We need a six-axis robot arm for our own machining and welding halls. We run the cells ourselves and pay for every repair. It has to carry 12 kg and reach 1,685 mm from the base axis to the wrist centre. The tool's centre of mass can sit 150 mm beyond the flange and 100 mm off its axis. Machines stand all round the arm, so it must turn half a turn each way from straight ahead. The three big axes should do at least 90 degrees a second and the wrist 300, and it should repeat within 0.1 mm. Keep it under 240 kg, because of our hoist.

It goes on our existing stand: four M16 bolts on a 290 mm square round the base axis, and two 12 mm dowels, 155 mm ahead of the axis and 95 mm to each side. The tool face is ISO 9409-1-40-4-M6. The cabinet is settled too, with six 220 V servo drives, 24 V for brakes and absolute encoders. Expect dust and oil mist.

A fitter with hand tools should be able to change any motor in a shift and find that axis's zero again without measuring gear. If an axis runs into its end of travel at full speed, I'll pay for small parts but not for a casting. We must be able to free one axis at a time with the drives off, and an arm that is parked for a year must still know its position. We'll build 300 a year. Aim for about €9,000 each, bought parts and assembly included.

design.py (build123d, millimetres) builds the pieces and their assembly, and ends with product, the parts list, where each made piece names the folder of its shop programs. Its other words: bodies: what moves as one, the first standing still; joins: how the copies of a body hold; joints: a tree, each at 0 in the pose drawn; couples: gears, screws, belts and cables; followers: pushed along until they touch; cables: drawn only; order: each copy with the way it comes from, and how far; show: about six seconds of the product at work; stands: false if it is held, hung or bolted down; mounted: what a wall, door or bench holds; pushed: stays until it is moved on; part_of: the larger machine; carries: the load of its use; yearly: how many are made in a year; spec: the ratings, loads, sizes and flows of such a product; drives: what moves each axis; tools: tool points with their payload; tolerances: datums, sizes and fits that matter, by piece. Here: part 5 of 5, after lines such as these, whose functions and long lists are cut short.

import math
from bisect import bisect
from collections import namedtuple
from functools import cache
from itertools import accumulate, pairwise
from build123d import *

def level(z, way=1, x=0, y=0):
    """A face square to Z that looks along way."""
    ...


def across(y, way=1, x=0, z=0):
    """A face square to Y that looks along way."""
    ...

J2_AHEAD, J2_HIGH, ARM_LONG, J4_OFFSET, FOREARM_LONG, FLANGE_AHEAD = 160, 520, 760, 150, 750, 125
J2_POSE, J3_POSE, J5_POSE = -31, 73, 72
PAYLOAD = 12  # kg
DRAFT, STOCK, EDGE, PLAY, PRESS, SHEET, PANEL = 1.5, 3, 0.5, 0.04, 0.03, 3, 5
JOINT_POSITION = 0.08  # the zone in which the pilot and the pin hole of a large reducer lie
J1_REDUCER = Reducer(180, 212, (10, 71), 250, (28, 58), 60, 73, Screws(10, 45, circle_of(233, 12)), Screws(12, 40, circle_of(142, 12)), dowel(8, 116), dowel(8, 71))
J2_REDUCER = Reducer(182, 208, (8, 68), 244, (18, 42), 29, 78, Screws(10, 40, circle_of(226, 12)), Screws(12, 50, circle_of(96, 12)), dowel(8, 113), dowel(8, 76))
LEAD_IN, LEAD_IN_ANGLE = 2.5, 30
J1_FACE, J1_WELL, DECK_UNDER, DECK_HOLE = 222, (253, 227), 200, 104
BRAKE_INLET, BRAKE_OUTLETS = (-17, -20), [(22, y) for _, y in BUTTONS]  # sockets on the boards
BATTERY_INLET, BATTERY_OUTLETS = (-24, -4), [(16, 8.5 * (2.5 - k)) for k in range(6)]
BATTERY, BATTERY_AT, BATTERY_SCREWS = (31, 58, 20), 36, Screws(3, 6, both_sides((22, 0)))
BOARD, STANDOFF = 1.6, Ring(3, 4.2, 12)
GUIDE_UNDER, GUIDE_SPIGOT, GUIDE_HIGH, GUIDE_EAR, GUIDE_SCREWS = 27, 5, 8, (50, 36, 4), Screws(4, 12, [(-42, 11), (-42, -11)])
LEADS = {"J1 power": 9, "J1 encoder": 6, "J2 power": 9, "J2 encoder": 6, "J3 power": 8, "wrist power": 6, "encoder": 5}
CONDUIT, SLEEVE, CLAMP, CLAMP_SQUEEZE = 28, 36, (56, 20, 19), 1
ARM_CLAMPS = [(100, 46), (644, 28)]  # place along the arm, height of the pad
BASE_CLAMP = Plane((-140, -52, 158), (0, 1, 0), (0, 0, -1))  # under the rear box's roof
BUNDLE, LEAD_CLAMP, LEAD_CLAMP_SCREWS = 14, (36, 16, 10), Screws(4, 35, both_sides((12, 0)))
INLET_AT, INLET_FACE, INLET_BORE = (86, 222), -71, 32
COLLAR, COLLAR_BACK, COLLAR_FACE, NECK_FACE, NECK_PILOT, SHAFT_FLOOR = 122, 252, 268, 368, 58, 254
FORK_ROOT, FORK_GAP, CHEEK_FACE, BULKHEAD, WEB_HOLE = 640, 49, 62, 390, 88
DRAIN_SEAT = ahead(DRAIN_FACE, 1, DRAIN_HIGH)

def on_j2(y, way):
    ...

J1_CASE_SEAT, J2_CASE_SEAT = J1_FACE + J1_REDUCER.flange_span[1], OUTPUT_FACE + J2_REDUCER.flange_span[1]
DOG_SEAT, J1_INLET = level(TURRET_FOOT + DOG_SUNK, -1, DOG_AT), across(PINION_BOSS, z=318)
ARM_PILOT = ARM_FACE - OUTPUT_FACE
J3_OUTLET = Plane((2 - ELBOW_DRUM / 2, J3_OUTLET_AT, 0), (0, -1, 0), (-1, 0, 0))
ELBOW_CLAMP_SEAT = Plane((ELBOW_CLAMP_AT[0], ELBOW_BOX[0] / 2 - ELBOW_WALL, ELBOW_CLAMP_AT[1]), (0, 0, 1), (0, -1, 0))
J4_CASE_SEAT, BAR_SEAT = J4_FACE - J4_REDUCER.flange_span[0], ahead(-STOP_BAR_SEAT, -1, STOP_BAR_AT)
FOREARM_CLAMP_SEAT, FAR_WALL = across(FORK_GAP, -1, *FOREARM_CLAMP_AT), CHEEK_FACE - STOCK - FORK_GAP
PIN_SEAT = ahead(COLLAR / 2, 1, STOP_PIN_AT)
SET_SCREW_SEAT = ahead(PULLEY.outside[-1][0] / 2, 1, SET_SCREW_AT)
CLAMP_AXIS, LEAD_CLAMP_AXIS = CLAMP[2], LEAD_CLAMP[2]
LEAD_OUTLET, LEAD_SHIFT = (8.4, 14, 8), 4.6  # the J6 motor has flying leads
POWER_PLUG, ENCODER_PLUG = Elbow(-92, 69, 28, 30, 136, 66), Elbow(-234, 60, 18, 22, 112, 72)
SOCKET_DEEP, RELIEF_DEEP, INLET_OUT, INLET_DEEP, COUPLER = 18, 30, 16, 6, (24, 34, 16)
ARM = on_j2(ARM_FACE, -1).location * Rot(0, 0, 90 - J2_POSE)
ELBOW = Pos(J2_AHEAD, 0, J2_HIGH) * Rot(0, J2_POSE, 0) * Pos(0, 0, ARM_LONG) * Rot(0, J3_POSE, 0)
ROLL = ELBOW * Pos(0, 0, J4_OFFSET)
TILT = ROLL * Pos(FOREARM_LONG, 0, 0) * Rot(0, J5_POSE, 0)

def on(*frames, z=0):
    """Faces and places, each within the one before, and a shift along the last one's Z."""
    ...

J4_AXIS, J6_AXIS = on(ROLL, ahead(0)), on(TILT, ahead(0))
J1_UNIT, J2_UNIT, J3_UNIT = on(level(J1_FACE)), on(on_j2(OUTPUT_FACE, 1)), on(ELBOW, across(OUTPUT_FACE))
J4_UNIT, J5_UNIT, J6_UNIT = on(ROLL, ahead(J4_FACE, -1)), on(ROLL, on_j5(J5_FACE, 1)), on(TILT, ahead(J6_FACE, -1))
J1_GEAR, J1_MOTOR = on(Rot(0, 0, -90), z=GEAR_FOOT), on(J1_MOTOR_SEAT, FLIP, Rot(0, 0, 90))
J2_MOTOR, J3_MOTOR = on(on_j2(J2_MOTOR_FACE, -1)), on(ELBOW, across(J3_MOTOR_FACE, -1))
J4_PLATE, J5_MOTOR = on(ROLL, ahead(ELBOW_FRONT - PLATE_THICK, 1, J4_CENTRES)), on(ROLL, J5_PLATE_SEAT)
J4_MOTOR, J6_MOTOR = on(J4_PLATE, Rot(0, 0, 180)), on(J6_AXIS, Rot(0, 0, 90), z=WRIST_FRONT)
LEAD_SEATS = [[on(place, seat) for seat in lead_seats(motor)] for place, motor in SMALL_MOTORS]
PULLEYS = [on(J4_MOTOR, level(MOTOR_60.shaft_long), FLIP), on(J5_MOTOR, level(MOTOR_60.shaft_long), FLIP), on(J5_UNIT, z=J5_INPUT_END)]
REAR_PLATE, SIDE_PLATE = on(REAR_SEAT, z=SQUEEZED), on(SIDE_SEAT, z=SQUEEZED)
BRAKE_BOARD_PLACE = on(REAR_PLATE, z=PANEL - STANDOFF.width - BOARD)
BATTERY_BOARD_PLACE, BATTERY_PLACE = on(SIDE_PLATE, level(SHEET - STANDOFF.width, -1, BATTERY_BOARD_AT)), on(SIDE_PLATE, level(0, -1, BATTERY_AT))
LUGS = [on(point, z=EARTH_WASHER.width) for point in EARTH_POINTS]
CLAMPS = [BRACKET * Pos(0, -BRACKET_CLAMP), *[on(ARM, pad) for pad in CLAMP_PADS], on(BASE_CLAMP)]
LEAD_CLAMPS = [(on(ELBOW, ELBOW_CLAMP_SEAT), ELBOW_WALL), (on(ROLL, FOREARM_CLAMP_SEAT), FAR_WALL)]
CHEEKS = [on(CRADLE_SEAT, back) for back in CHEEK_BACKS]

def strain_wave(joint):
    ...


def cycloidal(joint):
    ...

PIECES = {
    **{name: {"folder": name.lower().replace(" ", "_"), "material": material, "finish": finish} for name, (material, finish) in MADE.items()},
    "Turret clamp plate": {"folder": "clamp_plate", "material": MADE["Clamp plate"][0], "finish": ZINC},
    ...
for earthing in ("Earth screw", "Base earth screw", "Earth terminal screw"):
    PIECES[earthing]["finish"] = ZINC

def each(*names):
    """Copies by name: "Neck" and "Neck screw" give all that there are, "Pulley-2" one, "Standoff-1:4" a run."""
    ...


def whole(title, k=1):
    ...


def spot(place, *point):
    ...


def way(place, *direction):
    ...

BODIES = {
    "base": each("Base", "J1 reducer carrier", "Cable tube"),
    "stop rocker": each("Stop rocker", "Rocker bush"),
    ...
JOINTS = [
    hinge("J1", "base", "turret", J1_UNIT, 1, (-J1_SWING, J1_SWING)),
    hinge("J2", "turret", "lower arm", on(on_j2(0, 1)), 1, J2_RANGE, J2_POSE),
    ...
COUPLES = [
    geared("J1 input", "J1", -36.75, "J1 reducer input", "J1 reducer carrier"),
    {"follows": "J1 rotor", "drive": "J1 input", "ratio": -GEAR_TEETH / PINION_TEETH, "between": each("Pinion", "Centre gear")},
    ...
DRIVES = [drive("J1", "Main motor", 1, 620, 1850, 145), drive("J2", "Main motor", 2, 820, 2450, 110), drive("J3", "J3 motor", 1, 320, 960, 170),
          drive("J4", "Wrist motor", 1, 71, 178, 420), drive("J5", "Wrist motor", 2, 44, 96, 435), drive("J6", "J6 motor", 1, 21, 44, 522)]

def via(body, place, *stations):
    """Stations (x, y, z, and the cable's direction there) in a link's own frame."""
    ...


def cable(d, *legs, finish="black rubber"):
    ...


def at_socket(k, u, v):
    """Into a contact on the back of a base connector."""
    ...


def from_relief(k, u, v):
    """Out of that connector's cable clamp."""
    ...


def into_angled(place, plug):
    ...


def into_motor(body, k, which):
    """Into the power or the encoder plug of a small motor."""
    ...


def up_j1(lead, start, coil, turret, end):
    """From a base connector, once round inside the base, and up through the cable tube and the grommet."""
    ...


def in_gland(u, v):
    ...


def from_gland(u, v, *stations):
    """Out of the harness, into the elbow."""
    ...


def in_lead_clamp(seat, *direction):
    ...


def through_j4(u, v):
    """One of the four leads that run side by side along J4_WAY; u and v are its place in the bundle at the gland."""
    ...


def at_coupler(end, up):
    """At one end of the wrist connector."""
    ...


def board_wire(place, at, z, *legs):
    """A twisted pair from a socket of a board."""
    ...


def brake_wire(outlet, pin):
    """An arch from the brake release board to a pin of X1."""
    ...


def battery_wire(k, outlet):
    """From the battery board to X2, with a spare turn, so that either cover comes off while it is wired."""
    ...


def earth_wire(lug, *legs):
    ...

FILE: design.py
HERE, J5_CENTRE = Location(), ROLL * Pos(FOREARM_LONG, 0, 0)
TUBE_ENTRY, SPARE_TURN = J1_FACE - 6, (-150, 60)
J4_WAY = [
    ("elbow", ELBOW, [*in_gland(4, -4), (90, -33, 193, 0, 5, -9), (98, 35, 172, -4, 9, 1), *in_lead_clamp(ELBOW_CLAMP_SEAT, -1, 0, 0),
                      (-10, 35, 189, -9, -2, 4), (-50, 17, 204, -8, -6, 1), (-73, -20, 179, 0, -5, -9), (-42, -21, 124, 9, 3, -3), (70, 0, J4_OFFSET, 1, 0, 0)]),
    ("forearm", ROLL, [(SHAFT_FLOOR, 0, 0, 1, 0, 0), (BULKHEAD + 10, 0, 0, 1, 0, 0), (474, -17, 29, 8, -2, 5), (567, 11, 55, 8, 6, -3), *in_lead_clamp(FOREARM_CLAMP_SEAT, 0, 0, -1)]),
]
POWER_WAY, ENCODER_WAY = LEADS["wrist power"] / 2, (BUNDLE - LEADS["encoder"]) / 2
CLAMP_X, CLAMP_Y, CLAMP_Z = BASE_CLAMP.offset(CLAMP_AXIS).origin
BRAKE_PINS = [(0, 28), (-10, 20), (6, -19), (12, -22), (2, -28), (12, -29)]
CABLES = [
    # The harness of J3 to J6: once round inside the base, through J1, in a loop round J2, up the lower arm, and in a sleeve round J3
    # Between its clamps on base and turret 1.15 m is free, so it twists by 160 degrees a metre at most
    # Before the base's clamp each branch hangs in a service loop, 0.3 m longer than its way: the wired connector plate draws off by 100
    cable(16, from_relief(0, 2, 6), via("base", HERE, (-140, -21, 100, 11, 1, -8), (-111, -34, 55, 1, -4, -7), (-131, -70, 14, -6, -5, -3), (-202, -92, 23, -12, 1, 9), (-226, -79, 85, 3, 4, 14),
                                        (CLAMP_X - 12, CLAMP_Y - 6, CLAMP_Z, 1, 0, 0))),
    cable(12, from_relief(1, 8, 5), via("base", HERE, (-160, 57, 111, 8, 1, -6), (-134, 49, 56, -1, -4, -9), (-174, 11, 18, -8, -6, 0), (-224, -18, 66, -2, -1, 10), (-200, -29, 124, 7, -3, 6),
                                        (CLAMP_X - 12, CLAMP_Y + 8, CLAMP_Z, 1, 0, 0))),
    cable(CONDUIT, via("base", HERE, *[(CLAMP_X + x, CLAMP_Y, CLAMP_Z, 1, 0, 0) for x in (-12, 10)], (-46, -76, 117, 2, -1, -1), (51, -98, 58, 4, 1, -2), (113, 8, 25, -1, 5, 0),
                       (38, 119, 23, -8, 4, -1), (-94, 56, 36, -2, -9, 4), (-26, -14, 138, 7, 3, 6), (8, 6, TUBE_ENTRY, 0, 0, 1)),
          via("turret", HERE, (8, 6, 336, 0, 0, 1), (5, -20, 398, -1, -9, 9), (0, -83, 424, 0, -1, 0), (-84, -215, 364, -4, -4, -7), (32, -277, 228, 10, 0, -1), (195, -255, 320, 5, 3, 9),
              (191, -195, 481, -4, 4, 8)),
          via("lower arm", ARM, (ARM_CLAMPS[0][0] - 10, 0, ARM_CLAMPS[0][1] + CLAMP_AXIS, 1, 0, 0), *[(ARM_CLAMPS[1][0] + x, 0, ARM_CLAMPS[1][1] + CLAMP_AXIS, 1, 0, 0) for x in (-30, 14)])),
    cable(SLEEVE, via("lower arm", ARM, (ARM_CLAMPS[1][0] + 14, 0, ARM_CLAMPS[1][1] + CLAMP_AXIS, 1, 0, 0)),
          via("elbow", ELBOW, (-20, -189, 60, -1, -4, 9), (12, -205, 158, 6, 1, 8), (INLET_AT[0], INLET_FACE - INLET_OUT, INLET_AT[1], 0, 1, 0))),
    # J1 and J2: power with brake, and encoder
    up_j1("J1 power", from_relief(0, 6, -9), [(1, -78, 41, 9, 3, -1), (80, -2, 38, 3, 10, 0), (-2, 81, 47, -5, -1, 1), (-43, -1, 153, 6, -3, 8)],
          [(-55, -3, 419, -9, 3, 2), (-139, 11, 381, -7, -2, -7), (-173, 63, 269, 3, 8, 2), (-148, 106, 330, 2, 1, 10)], into_angled(J1_MOTOR, POWER_PLUG)),
    up_j1("J1 encoder", from_relief(1, 6, -7), [(0, -58, 59, 10, 3, 0), (59, -2, 56, 2, 10, -1), (-1, 60, 66, -9, -1, 4), (-34, 8, 162, 3, -4, 9)],
          [(-59, 9, 408, -9, 4, 0), (-162, 56, 354, -5, 3, 0), (-184, 112, 408, 2, 4, 6), (-122, 122, 502, 3, -2, 5)], into_angled(J1_MOTOR, ENCODER_PLUG)),
    up_j1("J2 power", from_relief(0, -6, -9), [(0, -67, 39, 9, 3, -1), (66, 0, 34, 1, 10, 0), (3, 67, 48, -9, 1, 4), (-41, 24, 148, 4, -5, 9)],
          [(-35, 15, 470, 0, 1, 5), (-12, 23, 568, 4, -1, 9), (104, 5, 664, 5, 1, 0)], into_angled(J2_MOTOR, POWER_PLUG)),
    up_j1("J2 encoder", from_relief(1, -6, -7), [(0, -51, 51, 10, 3, -1), (50, -2, 45, 2, 10, -1), (3, 53, 62, -4, 0, 3), (-30, 27, 138, 1, -3, 9)],
          [(-24, 22, 455, -1, 1, 10), (8, 26, 555, 7, 0, 8), (80, 63, 613, 5, 8, 3), (121, 141, 630, 7, 8, 1)], into_angled(J2_MOTOR, ENCODER_PLUG)),
    # J3 to J6: the harness' leads run on unbroken from the gland
    cable(LEADS["J3 power"], from_gland(-7, 0, (62, -27, 185, -4, 3, -9), (43, -6, 133, -3, 6, -7), (23, 38, 90, -3, 6, -7), (4, 94, 51, -2, 10, -2)), into_motor("elbow", 0, 0)),
    cable(LEADS["encoder"], from_gland(-5, 7, (48, -38, 199, -5, 2, -8), (38, -12, 128, 1, 7, -7), (38, 37, 84, 0, 6, -8), (51, 117, 46, 1, 10, 0), (47, 160, 46, -4, 9, 0)), into_motor("elbow", 0, 1)),
    cable(LEADS["wrist power"], from_gland(6, 6, (81, -38, 210, -3, 3, -9), (58, -9, 180, -7, 7, -2)), into_motor("elbow", 1, 0)),
    cable(LEADS["encoder"], from_gland(-1, 10, (52, -38, 217, -9, 1, -5), (9, -33, 189, -7, 5, -5)), into_motor("elbow", 1, 1)),
    # J5 and J6: between the lead clamps 0.95 m is free, in a loop under the elbow's cover and through the liner; these leads are torsion cable, and twist by 180 degrees a metre at most
    cable(LEADS["wrist power"], through_j4(POWER_WAY, 0), via("forearm", ROLL, (560, 40, -58, -10, 0, -1), (502, 25, -28, -5, -5, 7)), into_motor("forearm", 2, 0)),
    cable(LEADS["encoder"], through_j4(0, -ENCODER_WAY), via("forearm", ROLL, (589, 24, -59, -6, -7, -3), (516, -45, -47, -7, -5, 5)), into_motor("forearm", 2, 1)),
    cable(LEADS["wrist power"], through_j4(-POWER_WAY, 0), via("forearm", ROLL, (598, 11, -54, -1, -10, -2), (607, -56, -18, 5, -5, 7)), at_coupler(-1, 1)),
    cable(LEADS["encoder"], through_j4(0, ENCODER_WAY), via("forearm", ROLL, (601, 7, -49, 0, -10, -2), (612, -54, -23, 5, -6, 6)), at_coupler(-1, -1)),
    # The J6 motor's flying leads: one loose turn inside the cartridge, and through the trunnion
    cable(LEADS["wrist power"], at_coupler(1, 1), via("forearm", J5_CENTRE, (-43, -74, 11, 8, -1, 3), (-3, -74, 20, 1, 0, 0), (31, -83, 11, 8, -4, -5), (6, -94, -27, -8, 4, 5)),
          via("wrist", TILT, (7, -60, 2, 1, 5, 2)), into_motor("wrist", 3, 0)),
    cable(LEADS["encoder"], at_coupler(1, -1), via("forearm", J5_CENTRE, (-41, -74, 4, 10, -1, 4), (-5, -74, 13, 10, 1, 1), (30, -74, 6, 4, -1, -3), (-2, -92, -32, -8, 3, 7)),
          via("wrist", TILT, (2, -54, -LEAD_SHIFT, 0, 1, 0), (-18, -34, -LEAD_SHIFT, -1, 0, 0)), into_motor("wrist", 3, 1)),
    # In the base: 24 V, brakes, battery and earth
    board_wire(BRAKE_BOARD_PLACE, BRAKE_INLET, 0, via("base", REAR_PLATE, (14, -13, -36, 5, 1, 0)), at_socket(0, -12, -29)),
    *[brake_wire(outlet, pin) for outlet, pin in zip(BRAKE_OUTLETS, BRAKE_PINS)],
    *[cable(1.4, via("base", BATTERY_BOARD_PLACE, (BATTERY_INLET[0], BATTERY_INLET[1] + 1.25 * pole, BOARD, 0, 0, 1)),
            via("base", BATTERY_PLACE, (20, 13 * pole, 38, -3, 2 * pole, 0), (0, pole * (BATTERY[1] / 2 - 2), BATTERY[2], 0, 0, -1)), finish=finish) for pole, finish in ((1, "red plastic"), (-1, "black plastic"))],
    *[battery_wire(k, outlet) for k, outlet in enumerate(BATTERY_OUTLETS)],
    *[earth_wire(lug, via("base", lug, (36, 9 * side, 18, 0, 3 * side, 4), (27, 33 * side, 34, -3, 10 * side, -2)), at_socket(k, -6 * side, -24)) for k, lug, side in ((0, LUGS[0], 1), (1, LUGS[2], -1))],
    earth_wire(LUGS[1], via("base", HERE, (-123, 1, 161, 0, 0, -1), (-151, 11, 76, -10, 1, -2), (-195, -2, 107, -3, -5, 8), (-210, -46, 141, -5, -8, 2)), at_socket(0, 11, 27)),
]

# Order of assembly
# Screws go in with threadlocker (class 12.9 where the head bears on a reducer, a steel piece or a pressure ring, else 8.8); metal faces that close a room get face sealant.
# The input gears of J2 and J3 go in with their reducers here; a fitter screws each to its motor's shaft first

def put(place, side, travel, *names):
    """One step: these copies come along a place's Z axis, from that side."""
    return {"put": [copy for name in names for copy in ([name] if name[0] == "@" else each(name))], "from": way(place, 0, 0, side), "travel": travel}


def one_by_one(place, side, travel, *names):
    return [put(place, side, travel, name) for name in names]


def group(name, first, *steps):
    return {"group": name, "steps": [{"put": each(*first)}, *steps]}


def clamp_steps(k, travel):
    plate = f"Clamp plate-{k - 1}" if k > 1 else "Turret clamp plate"
    return one_by_one(CLAMPS[k - 1], 1, travel, f"Clamp half-{2 * k - 1}", f"Clamp half-{2 * k}", plate, f"Clamp screw-{2 * k - 1}:{2 * k}")


def lead_clamp_steps(k, opening):
    """The clamp comes in by the link's opening, its screws from behind the wall."""
    place, _ = LEAD_CLAMPS[k - 1]
    stack = each(f"Lead clamp half-{2 * k - 1}:{2 * k}", f"Lead clamp plate-{k}")
    return [*[{"put": [copy], "path": [way(place, 0, 0, 10), opening]} for copy in stack], put(place, -1, 50, f"Lead clamp screw-{2 * k - 1}:{2 * k}")]


def belt_motor(k, joint, place):
    return group(f"{joint} motor", whole("Wrist motor", k), put(place, 1, 40, f"Motor plate-{k}"), put(place, -1, 150, f"{joint} flange screw"), put(place, 1, 30, f"Pulley-{k}"),
                 put(on(PULLEYS[k - 1], SET_SCREW_SEAT), 1, 50, f"Set screw-{k}"))


def lead_plugs(k, opening=None):
    """The harness' two plugs on a small motor; opening is the way out of the link that it lies in."""
    return [{"put": [f"{name}-{k + 1}"], "path": [way(seat, 0, 0, 10), *[opening] * bool(opening)]} for name, seat in zip(("Lead plug", "Encoder lead plug"), LEAD_SEATS[k])]


def bearing(name):
    return [f"{name} bearing inner ring", f"{name} bearing outer ring"]


ORDER = [
    {"put": each("Base")}, *one_by_one(HERE, -1, 200, "Earth washer-2", "Earth lug-2", "Base earth screw"),  # until it is anchored, the base stands on a fixture that is open below
    *clamp_steps(4, 170), put(on(DRAIN_SEAT), 1, 40, "Grease plug-4"), *one_by_one(HERE, 1, 40, "Earth terminal washer", "Strap washer", "Earth terminal screw"),
    group("rocker", ["Stop rocker"], put(HERE, 1, 30, "Rocker bush")),
    *one_by_one(HERE, 1, 80, "Cradle dowel-1:2", "Stop cradle", "Cradle screw", "J1 buffer-1:2"),
    *[put(cheek, 1, 30, f"J1 buffer screw-{k}") for k, cheek in enumerate(CHEEKS, 1)],
    *one_by_one(HERE, 1, 80, "@rocker", "End washer-1", "Post screw", "J1 dowel-2", "Drain O-ring"),
    group("J1 reducer", cycloidal("J1"), *one_by_one(HERE, -1, 150, "Tube O-ring", "Cable tube", "Tube screw"), *one_by_one(HERE, 1, 100, "J1 case O-ring", "Centre gear", "Gear screw"),
          put(HERE, 1, 60, *bearing("J1"))),

    group("turret", ["Turret"], put(HERE, -1, 120, "J1 lip seal"), *one_by_one(HERE, -1, 130, "J1 dowel-1", "@J1 reducer", "J1 case screw", "Stop dog", "Dog screw")),
    put(HERE, 1, 60, "@turret"), put(HERE, -1, 250, "J1 carrier screw"), *one_by_one(HERE, 1, 80, "Anchor washer-1:4", "Anchor bolt"),
    {"put": each("Cable guide"), "path": [[0, 0, GUIDE_UNDER + 3], [-200, 0, 0]]}, put(HERE, 1, 60, "Guide screw"),
    {"put": each("Cable grommet"), "path": [[0, 0, 30], [-200, 0, 0]]},
    group("pinion", ["Pinion"], put(J1_MOTOR, -1, 70, *bearing("Pinion"))),
    group("J1 motor", whole("Main motor"), *one_by_one(J1_MOTOR, 1, 80, "Main flange O-ring-1", "@pinion", "End washer-2", "J1 end screw")),
    *one_by_one(HERE, 1, 360, "Grease plug-1:2", "@J1 motor", "J1 flange screw"), put(on(J1_INLET), 1, 40, "Grease plug-3"),

    group("J2 reducer", cycloidal("J2"), put(J2_UNIT, 1, 80, "J2 case O-ring")),
    *one_by_one(J2_UNIT, -1, 130, "J2 dowel-1", "@J2 reducer", "J2 case screw", "Stop block-1:2", "Stop screw-1:2", "Harness bracket", "Bracket screw"),
    *clamp_steps(1, 45), put(HERE, -1, 12, "Clamp nut-1:2"),  # the harness is pulled through J1 and laid in before the upper half goes on
    group("J2 motor", whole("Main motor", 2), put(J2_MOTOR, 1, 80, "Main flange O-ring-2")),
    *one_by_one(J2_UNIT, 1, 280, "Grease plug-5:6", "@J2 motor", "J2 flange screw"),
    *one_by_one(J2_UNIT, -1, 180, "J2 end screw", "Carrier O-ring-1"),
    *[put(on(place, across(0)), 1, 30, f"Power plug-{k}", f"Encoder plug-{k}") for k, place in ((1, J1_MOTOR), (2, J2_MOTOR))],
    group("lower arm", ["Lower arm"], *one_by_one(ARM, -1, 70, "J2 striker", "J2 striker screw", "J2 buffer-1:2", "J3 striker", "J3 striker screw", "J3 buffer-1:2", "J2 dowel-2", "J3 dowel-2")),
    *one_by_one(ARM, 1, 180, "@lower arm", "J2 pressure ring", "J2 carrier screw", "Grease plug-7"),

    group("J3 reducer", cycloidal("J3"), put(J3_UNIT, 1, 80, "J3 case O-ring")),
    group("J3 motor", whole("J3 motor"), put(J3_MOTOR, 1, 50, "J3 flange O-ring")),
    group("elbow", ["Elbow housing"], *one_by_one(J3_UNIT, -1, 110, "J3 dowel-1", "@J3 reducer", "J3 case screw", "J3 stop block-1:2", "J3 stop screw-1:2"),
          put(on(ELBOW, J3_OUTLET), 1, 30, "Grease plug-9"),
          *one_by_one(J3_UNIT, 1, 210, "@J3 motor", "J3 flange screw"), *one_by_one(J3_UNIT, -1, 100, "J3 end screw", "Carrier O-ring-2")),
    put(ARM, -1, 40, "@elbow"), *one_by_one(ARM, 1, 100, "J3 pressure ring", "J3 carrier screw", "Grease plug-8"),

    *one_by_one(J3_UNIT, -1, 50, "Harness gland", "Inlet screw"), *lead_clamp_steps(1, way(ELBOW, 90, 0, 0)),  # the harness goes in while the elbow is open in front; its tails hang out behind
    belt_motor(1, "J4", J4_MOTOR),
    group("J4 retainer", ["J4 retainer"], put(J4_AXIS, -1, 20, "J4 lip seal")),
    group("J4 shaft", ["J4 shaft"], put(J4_AXIS, 1, 20, "Neck dowel-1"), put(on(J4_AXIS, PIN_SEAT), 1, 30, "Stop pin"), *one_by_one(J4_AXIS, -1, 70, "J4 dowel-2", "@J4 retainer"),
          put(J4_AXIS, -1, 50, *bearing("J4")), *one_by_one(J4_AXIS, -1, 70, "J4 clamp ring", "Clamp ring screw", "Cable liner")),
    group("J4 drive", ["Gear case"], *one_by_one(J4_AXIS, 1, 140, "Retainer dowel", "@J4 shaft", "Retainer screw"),
          put(J4_AXIS, -1, 110, "J4 dowel-1"), put(J4_AXIS, -1, 100, *strain_wave("J4")), *one_by_one(J4_AXIS, 1, 90, "J4 output screw", "Liner bush-2"),
          *one_by_one(J4_AXIS, -1, 170, "J4 case screw", "Hollow pulley", "Pulley screw", "Liner bush-1", "J4 belt", "@J4 motor", "J4 plate screw"),
          *one_by_one(on(J4_AXIS, BAR_SEAT), 1, 30, "Stop bar", "Bar screw")),
    group("neck", ["Neck"], put(J4_AXIS, 1, 20, "Neck dowel-2")),
    *one_by_one(J4_AXIS, 1, 170, "Case dowel", "Case diamond pin", "@J4 drive", "Gear case washer-1:4", "Gear case screw", "@neck", "Neck screw", "Forearm"),
    *one_by_one(J4_AXIS, 1, 500, "Forearm pressure ring", "Forearm screw"), put(J4_AXIS, 1, 210, "Blanking cap"),

    put(J4_AXIS, 1, 170, "Wrist body"), put(J5_UNIT, 1, 60, "J5 dowel-1:2"), put(J5_UNIT, 1, 60, *strain_wave("J5")), put(J5_UNIT, 1, 60, "J5 case screw"),
    *one_by_one(J5_UNIT, -1, 140, "J5 pressure disc", "J5 output screw", "Spacer ring"), put(J5_UNIT, -1, 40, *bearing("Wrist")),
    *one_by_one(J5_UNIT, -1, 60, "Trunnion", "Trunnion screw", "Cable cartridge", "Cartridge screw", "Wrist connector", "Coupler screw"),
    belt_motor(2, "J5", J5_MOTOR),
    *one_by_one(J5_UNIT, 1, 170, "@J5 motor", "J5 plate screw", "J5 belt", "Pulley-3"), put(on(PULLEYS[2], SET_SCREW_SEAT), 1, 30, "Set screw-3"),

    group("J6 drive", ["J6 adapter"], put(J6_AXIS, -1, 50, *whole("J6 motor")), put(J6_AXIS, 1, 20, "J6 dowel-1"), *one_by_one(J6_AXIS, -1, 130, "J6 flange screw", "Adapter dowel", "Adapter diamond pin")),
    put(J6_AXIS, 1, 150, "@J6 drive"), put(J6_AXIS, 1, 50, *strain_wave("J6")),
    group("tool flange", ["Tool flange"], put(J6_AXIS, -1, 20, "J6 dowel-2")),
    *one_by_one(J6_AXIS, 1, 70, "J6 case screw", "J6 end screw", "@tool flange", "J6 output screw"), *one_by_one(J6_AXIS, -1, 70, "Wrist gasket", "Wrist cap", "Wrist cap screw"),

    *clamp_steps(2, 120), *clamp_steps(3, 90), *lead_clamp_steps(2, way(ROLL, 0, -130, 0)),
    *lead_plugs(0), *lead_plugs(1, way(ELBOW, -120, 0, 0)), *lead_plugs(2, way(ROLL, 0, -100, 0)),
    *one_by_one(J3_UNIT, 1, 170, "Can gasket", "Motor can", "Can screw"), *one_by_one(J4_AXIS, -1, 90, "Elbow gasket", "Elbow cover", "Elbow cover screw"),
    *one_by_one(J5_UNIT, -1, 50, "Forearm gasket-1", "Forearm cover-1", "Forearm cover screw-1:10"),
    *one_by_one(J5_UNIT, 1, 50, "Forearm gasket-2", "Forearm cover-2", "Forearm cover screw-11:20"),
    group("connector plate", ["Connector plate"], *one_by_one(REAR_PLATE, 1, 40, "Standoff-1:4", "Stem grommet-1:6", "Base connector", "Signal connector", "Connector screw"),
          *one_by_one(REAR_PLATE, -1, 30, "Brake release board", "Board screw-1:4", "Earth washer-1", "Earth lug-1", "Earth washer-3", "Earth lug-3", "Earth screw")),
    *one_by_one(REAR_PLATE, 1, 50, "Connector gasket", "@connector plate", "Rear panel screw", "Button guard", "Button guard screw"),
    group("side cover", ["Side cover"], put(SIDE_PLATE, 1, 20, "Standoff-5:8"), *one_by_one(SIDE_PLATE, -1, 30, "Battery board", "Board screw-5:8", "Battery holder", "Holder screw", "Cell")),
    *one_by_one(SIDE_PLATE, 1, 40, "Side gasket", "@side cover", "Side panel screw"),
]
DOWELLED = {  # the pieces that the dowels are pressed into
    "Base": ["Cradle dowel-1:2", "J1 dowel-2"], "Turret": ["J1 dowel-1", "J2 dowel-1"], "Lower arm": ["J2 dowel-2", "J3 dowel-2"], "Elbow housing": ["J3 dowel-1", "Case dowel", "Case diamond pin"],
    "Gear case": ["J4 dowel-1", "Retainer dowel"], "J4 shaft": ["J4 dowel-2", "Neck dowel-1"], "Neck": ["Neck dowel-2"], "Forearm": ["J5 dowel-1"], "Wrist body": ["J5 dowel-2"],
    "J6 adapter": ["J6 dowel-1", "Adapter dowel", "Adapter diamond pin"], "Tool flange": ["J6 dowel-2"],
}


def located(face, pilot, dowels):
    """A reducer's pilot bore and its pin hole under a face; they are cut in one set-up."""
    return [{"at": spot(on(face), pilot / 2, 0, -LEAD_IN - EDGE), "position": JOINT_POSITION},
            {"at": spot(on(face), dowels.d / 2, dowels.points[0][1], -dowels.d), "size": "H7", "position": JOINT_POSITION}]


def joint_tolerances(seat, *joints):
    """The datums are the first joint's face, at the point seat, its pilot and its pin hole."""
    features = [feature for joint in joints for feature in located(*joint)]
    return {"datums": [list(seat), features[0]["at"], features[1]["at"]], "features": features}


TOLERANCES = {
    "Turret": joint_tolerances((J1_REDUCER.case_dowel.points[0][1], 0, J1_CASE_SEAT), (level(J1_CASE_SEAT, -1), J1_REDUCER.body, J1_REDUCER.case_dowel),
                               (on_j2(J2_CASE_SEAT, -1), J2_REDUCER.body, J2_REDUCER.case_dowel)),
    "Lower arm": joint_tolerances((J2_REDUCER.output_dowel.points[0][1], 0, ARM_PILOT), (level(0, -1), J2_REDUCER.output, J2_REDUCER.output_dowel)),
}


def reach(j1, j2, j3, j4, j5, j6, seconds):
    return {"move": {"J1": j1, "J2": j2 - J2_POSE, "J3": j3 - J3_POSE, "J4": j4, "J5": j5 - J5_POSE, "J6": j6}, "seconds": seconds}


product = {
    "name": "Six-axis industrial robot arm, 12 kg",
    "yearly": 300,
    "pieces": PIECES,
    "bodies": BODIES,
    "joins": [
        *[[f"Standoff-{k}", "Connector plate-1" if k <= 4 else "Side cover-1", "press"] for k in range(1, 9)],  # self-clinching
        # The lead plugs are pushed in and latch; their latches aren't drawn
        *[[f"{plug}-{n}", f"{title} {part}-{k}", "press"] for n, (title, k) in enumerate((("J3 motor", 1), ("Wrist motor", 1), ("Wrist motor", 2)), 1)
          for plug, part in (("Lead plug", "brake"), ("Encoder lead plug", "encoder"))],
        # The two round dowels are m6 in H7, drawn at their nominal size
        *[[pin, f"{piece}-1", "press"] for piece, pins in DOWELLED.items() for pin in each(*pins)],
        *[[buffer, f"{joint} striker-1", "glue"] for joint in ("J2", "J3") for buffer in each(f"{joint} buffer-1:2")],
        *[[bush, "Cable liner-1", "press"] for bush in each("Liner bush-1:2")], ["Pinion bearing inner ring-1", "Pinion-1", "press"],
        ["Rocker bush-1", "Stop rocker-1", "press"], ["Cable grommet-1", "Cable guide-1", "snap"],
        ["J1 lip seal-1", "Turret-1", "press"], ["J4 lip seal-1", "J4 retainer-1", "press"], ["J1 bearing inner ring-1", "Centre gear-1", "press"],
        ["Cell-1", "Battery holder-1", "snap"], *[[cap, "Connector plate-1", "snap"] for cap in each("Stem grommet-1:6")],
        ["Stop pin-1", "J4 shaft-1", "press"], ["Cable liner-1", "J4 shaft-1", "glue"], ["Blanking cap-1", "Forearm-1", "snap"],
    ],
    "joints": JOINTS,
    "couples": COUPLES,
    "followers": [{"joint": "stop rocker", "between": each("Stop rocker", "Stop dog"), "pushed": True}],
    "drives": DRIVES,
    "tools": [{"on": "Tool flange-1", "at": spot(J6_AXIS, 0, 0, FLANGE_AHEAD), "payload_kg": PAYLOAD}],
    # The cabinet (3 x 380 V, 5 kVA, six drives, 24 V supply, safety board) is left out: the cables end at the base's connectors, X1 (near, pins) and X2 (far, sockets).
    # Rails   motors: drives 1 to 6, 3 x 220 V, pulsed | brakes: the cabinet's 24 V 5 A supply, 2.7 A in all | encoders: each drive's 5 V, 0.1 A
    #         backup: the Cell, 3.6 V, 0.6 mA (19 months unpowered), by the Battery board (fuse 100 mA, a diode an axis) to each encoder's pair on X2
    #         earth: from X1's two earth terminals, 2.5 mm2 each, to Earth lug 2 on the Base and Earth lug 1 on the Connector plate, and a core in each power lead to its motor and that link
    #         X2's earth terminal to Earth lug 3 on the Connector plate; the Earth terminal screw on the foot takes the cell's strap to the stand
    # X1      42 pins of 10 A: 33 for phases (three a phase for J1 and J2, two for J3, one for J4 to J6), 6 for brakes, 2 for their return, 1 for the keyed 24 V
    # X2      42 sockets, 7 an axis: 5 V, 0 V, two for data, two for backup, screen
    # J1, J2  drives 1 and 2, 7.5 A (22 A peak on 30), brake 0.7 A: Cable tube, d 9 lead (4 x 1.5 + 2 x 0.5 mm2) to the Power plug (23 A), d 6 lead to the Encoder plug
    # J3      drive 3, 4.2 A (12.6 A peak on 20), brake 0.4 A: d 28 harness, Harness gland, d 8 lead (0.75 mm2) to Lead plug 1 (15 A), d 5 lead to Encoder lead plug 1
    # J4, J5  drives 4 and 5, 2.8 A (8.4 A peak on 10), brake 0.3 A: the same way, d 6 leads (0.34 mm2) and d 5 leads to plugs 2 and 3, those of J5 through the Cable liner
    # J6      drive 6, 1.4 A (4.2 A peak), brake 0.3 A: as J5 to the Wrist connector (5 A), then the motor's flying leads through Cable cartridge and Trunnion
    # The leads are pulled in with their contacts crimped on; the plugs' housings are clipped over them afterwards.
    # Each drive reads its own encoder and switches its own brake. The Brake release board (fuse 4 A) frees a brake while its button, sunk in the Button guard, is held.
    # Its 24 V comes from X1 only with the cabinet's service key: a series diode in each output blocks the drives' brake lines, and a 26 V suppressor lets each brake close fast.
    # Stop    the buttons on cabinet and pendant open two channels that cut the drives' torque and their brake outputs; springs then apply the brakes.
    "cables": CABLES,
    "order": ORDER,
    "tolerances": TOLERANCES,
    "show": [reach(-50, 10, 10, 0, 70, 0, 1.2), reach(-50, 45, 15, 0, 30, 90, 0.7), reach(0, 5, -35, 120, -50, 180, 1.3), reach(70, 20, 0, 0, 70, -90, 1.2),
             reach(70, 55, 5, 0, 30, -190, 0.7), reach(0, J2_POSE, J3_POSE, 0, J5_POSE, 0, 1.3)],
    "stands": False,
    "mounted": each("Base"),
    "part_of": "robot cell: its stand takes the anchor bolts, its cabinet holds the drives",
    "carries": [{"on": each("Tool flange"), "newtons": round(9.81 * PAYLOAD)}],
    "spec": {"grams": 210000, "mates": [["Tool flange-1", "PCD 40"]]},
}
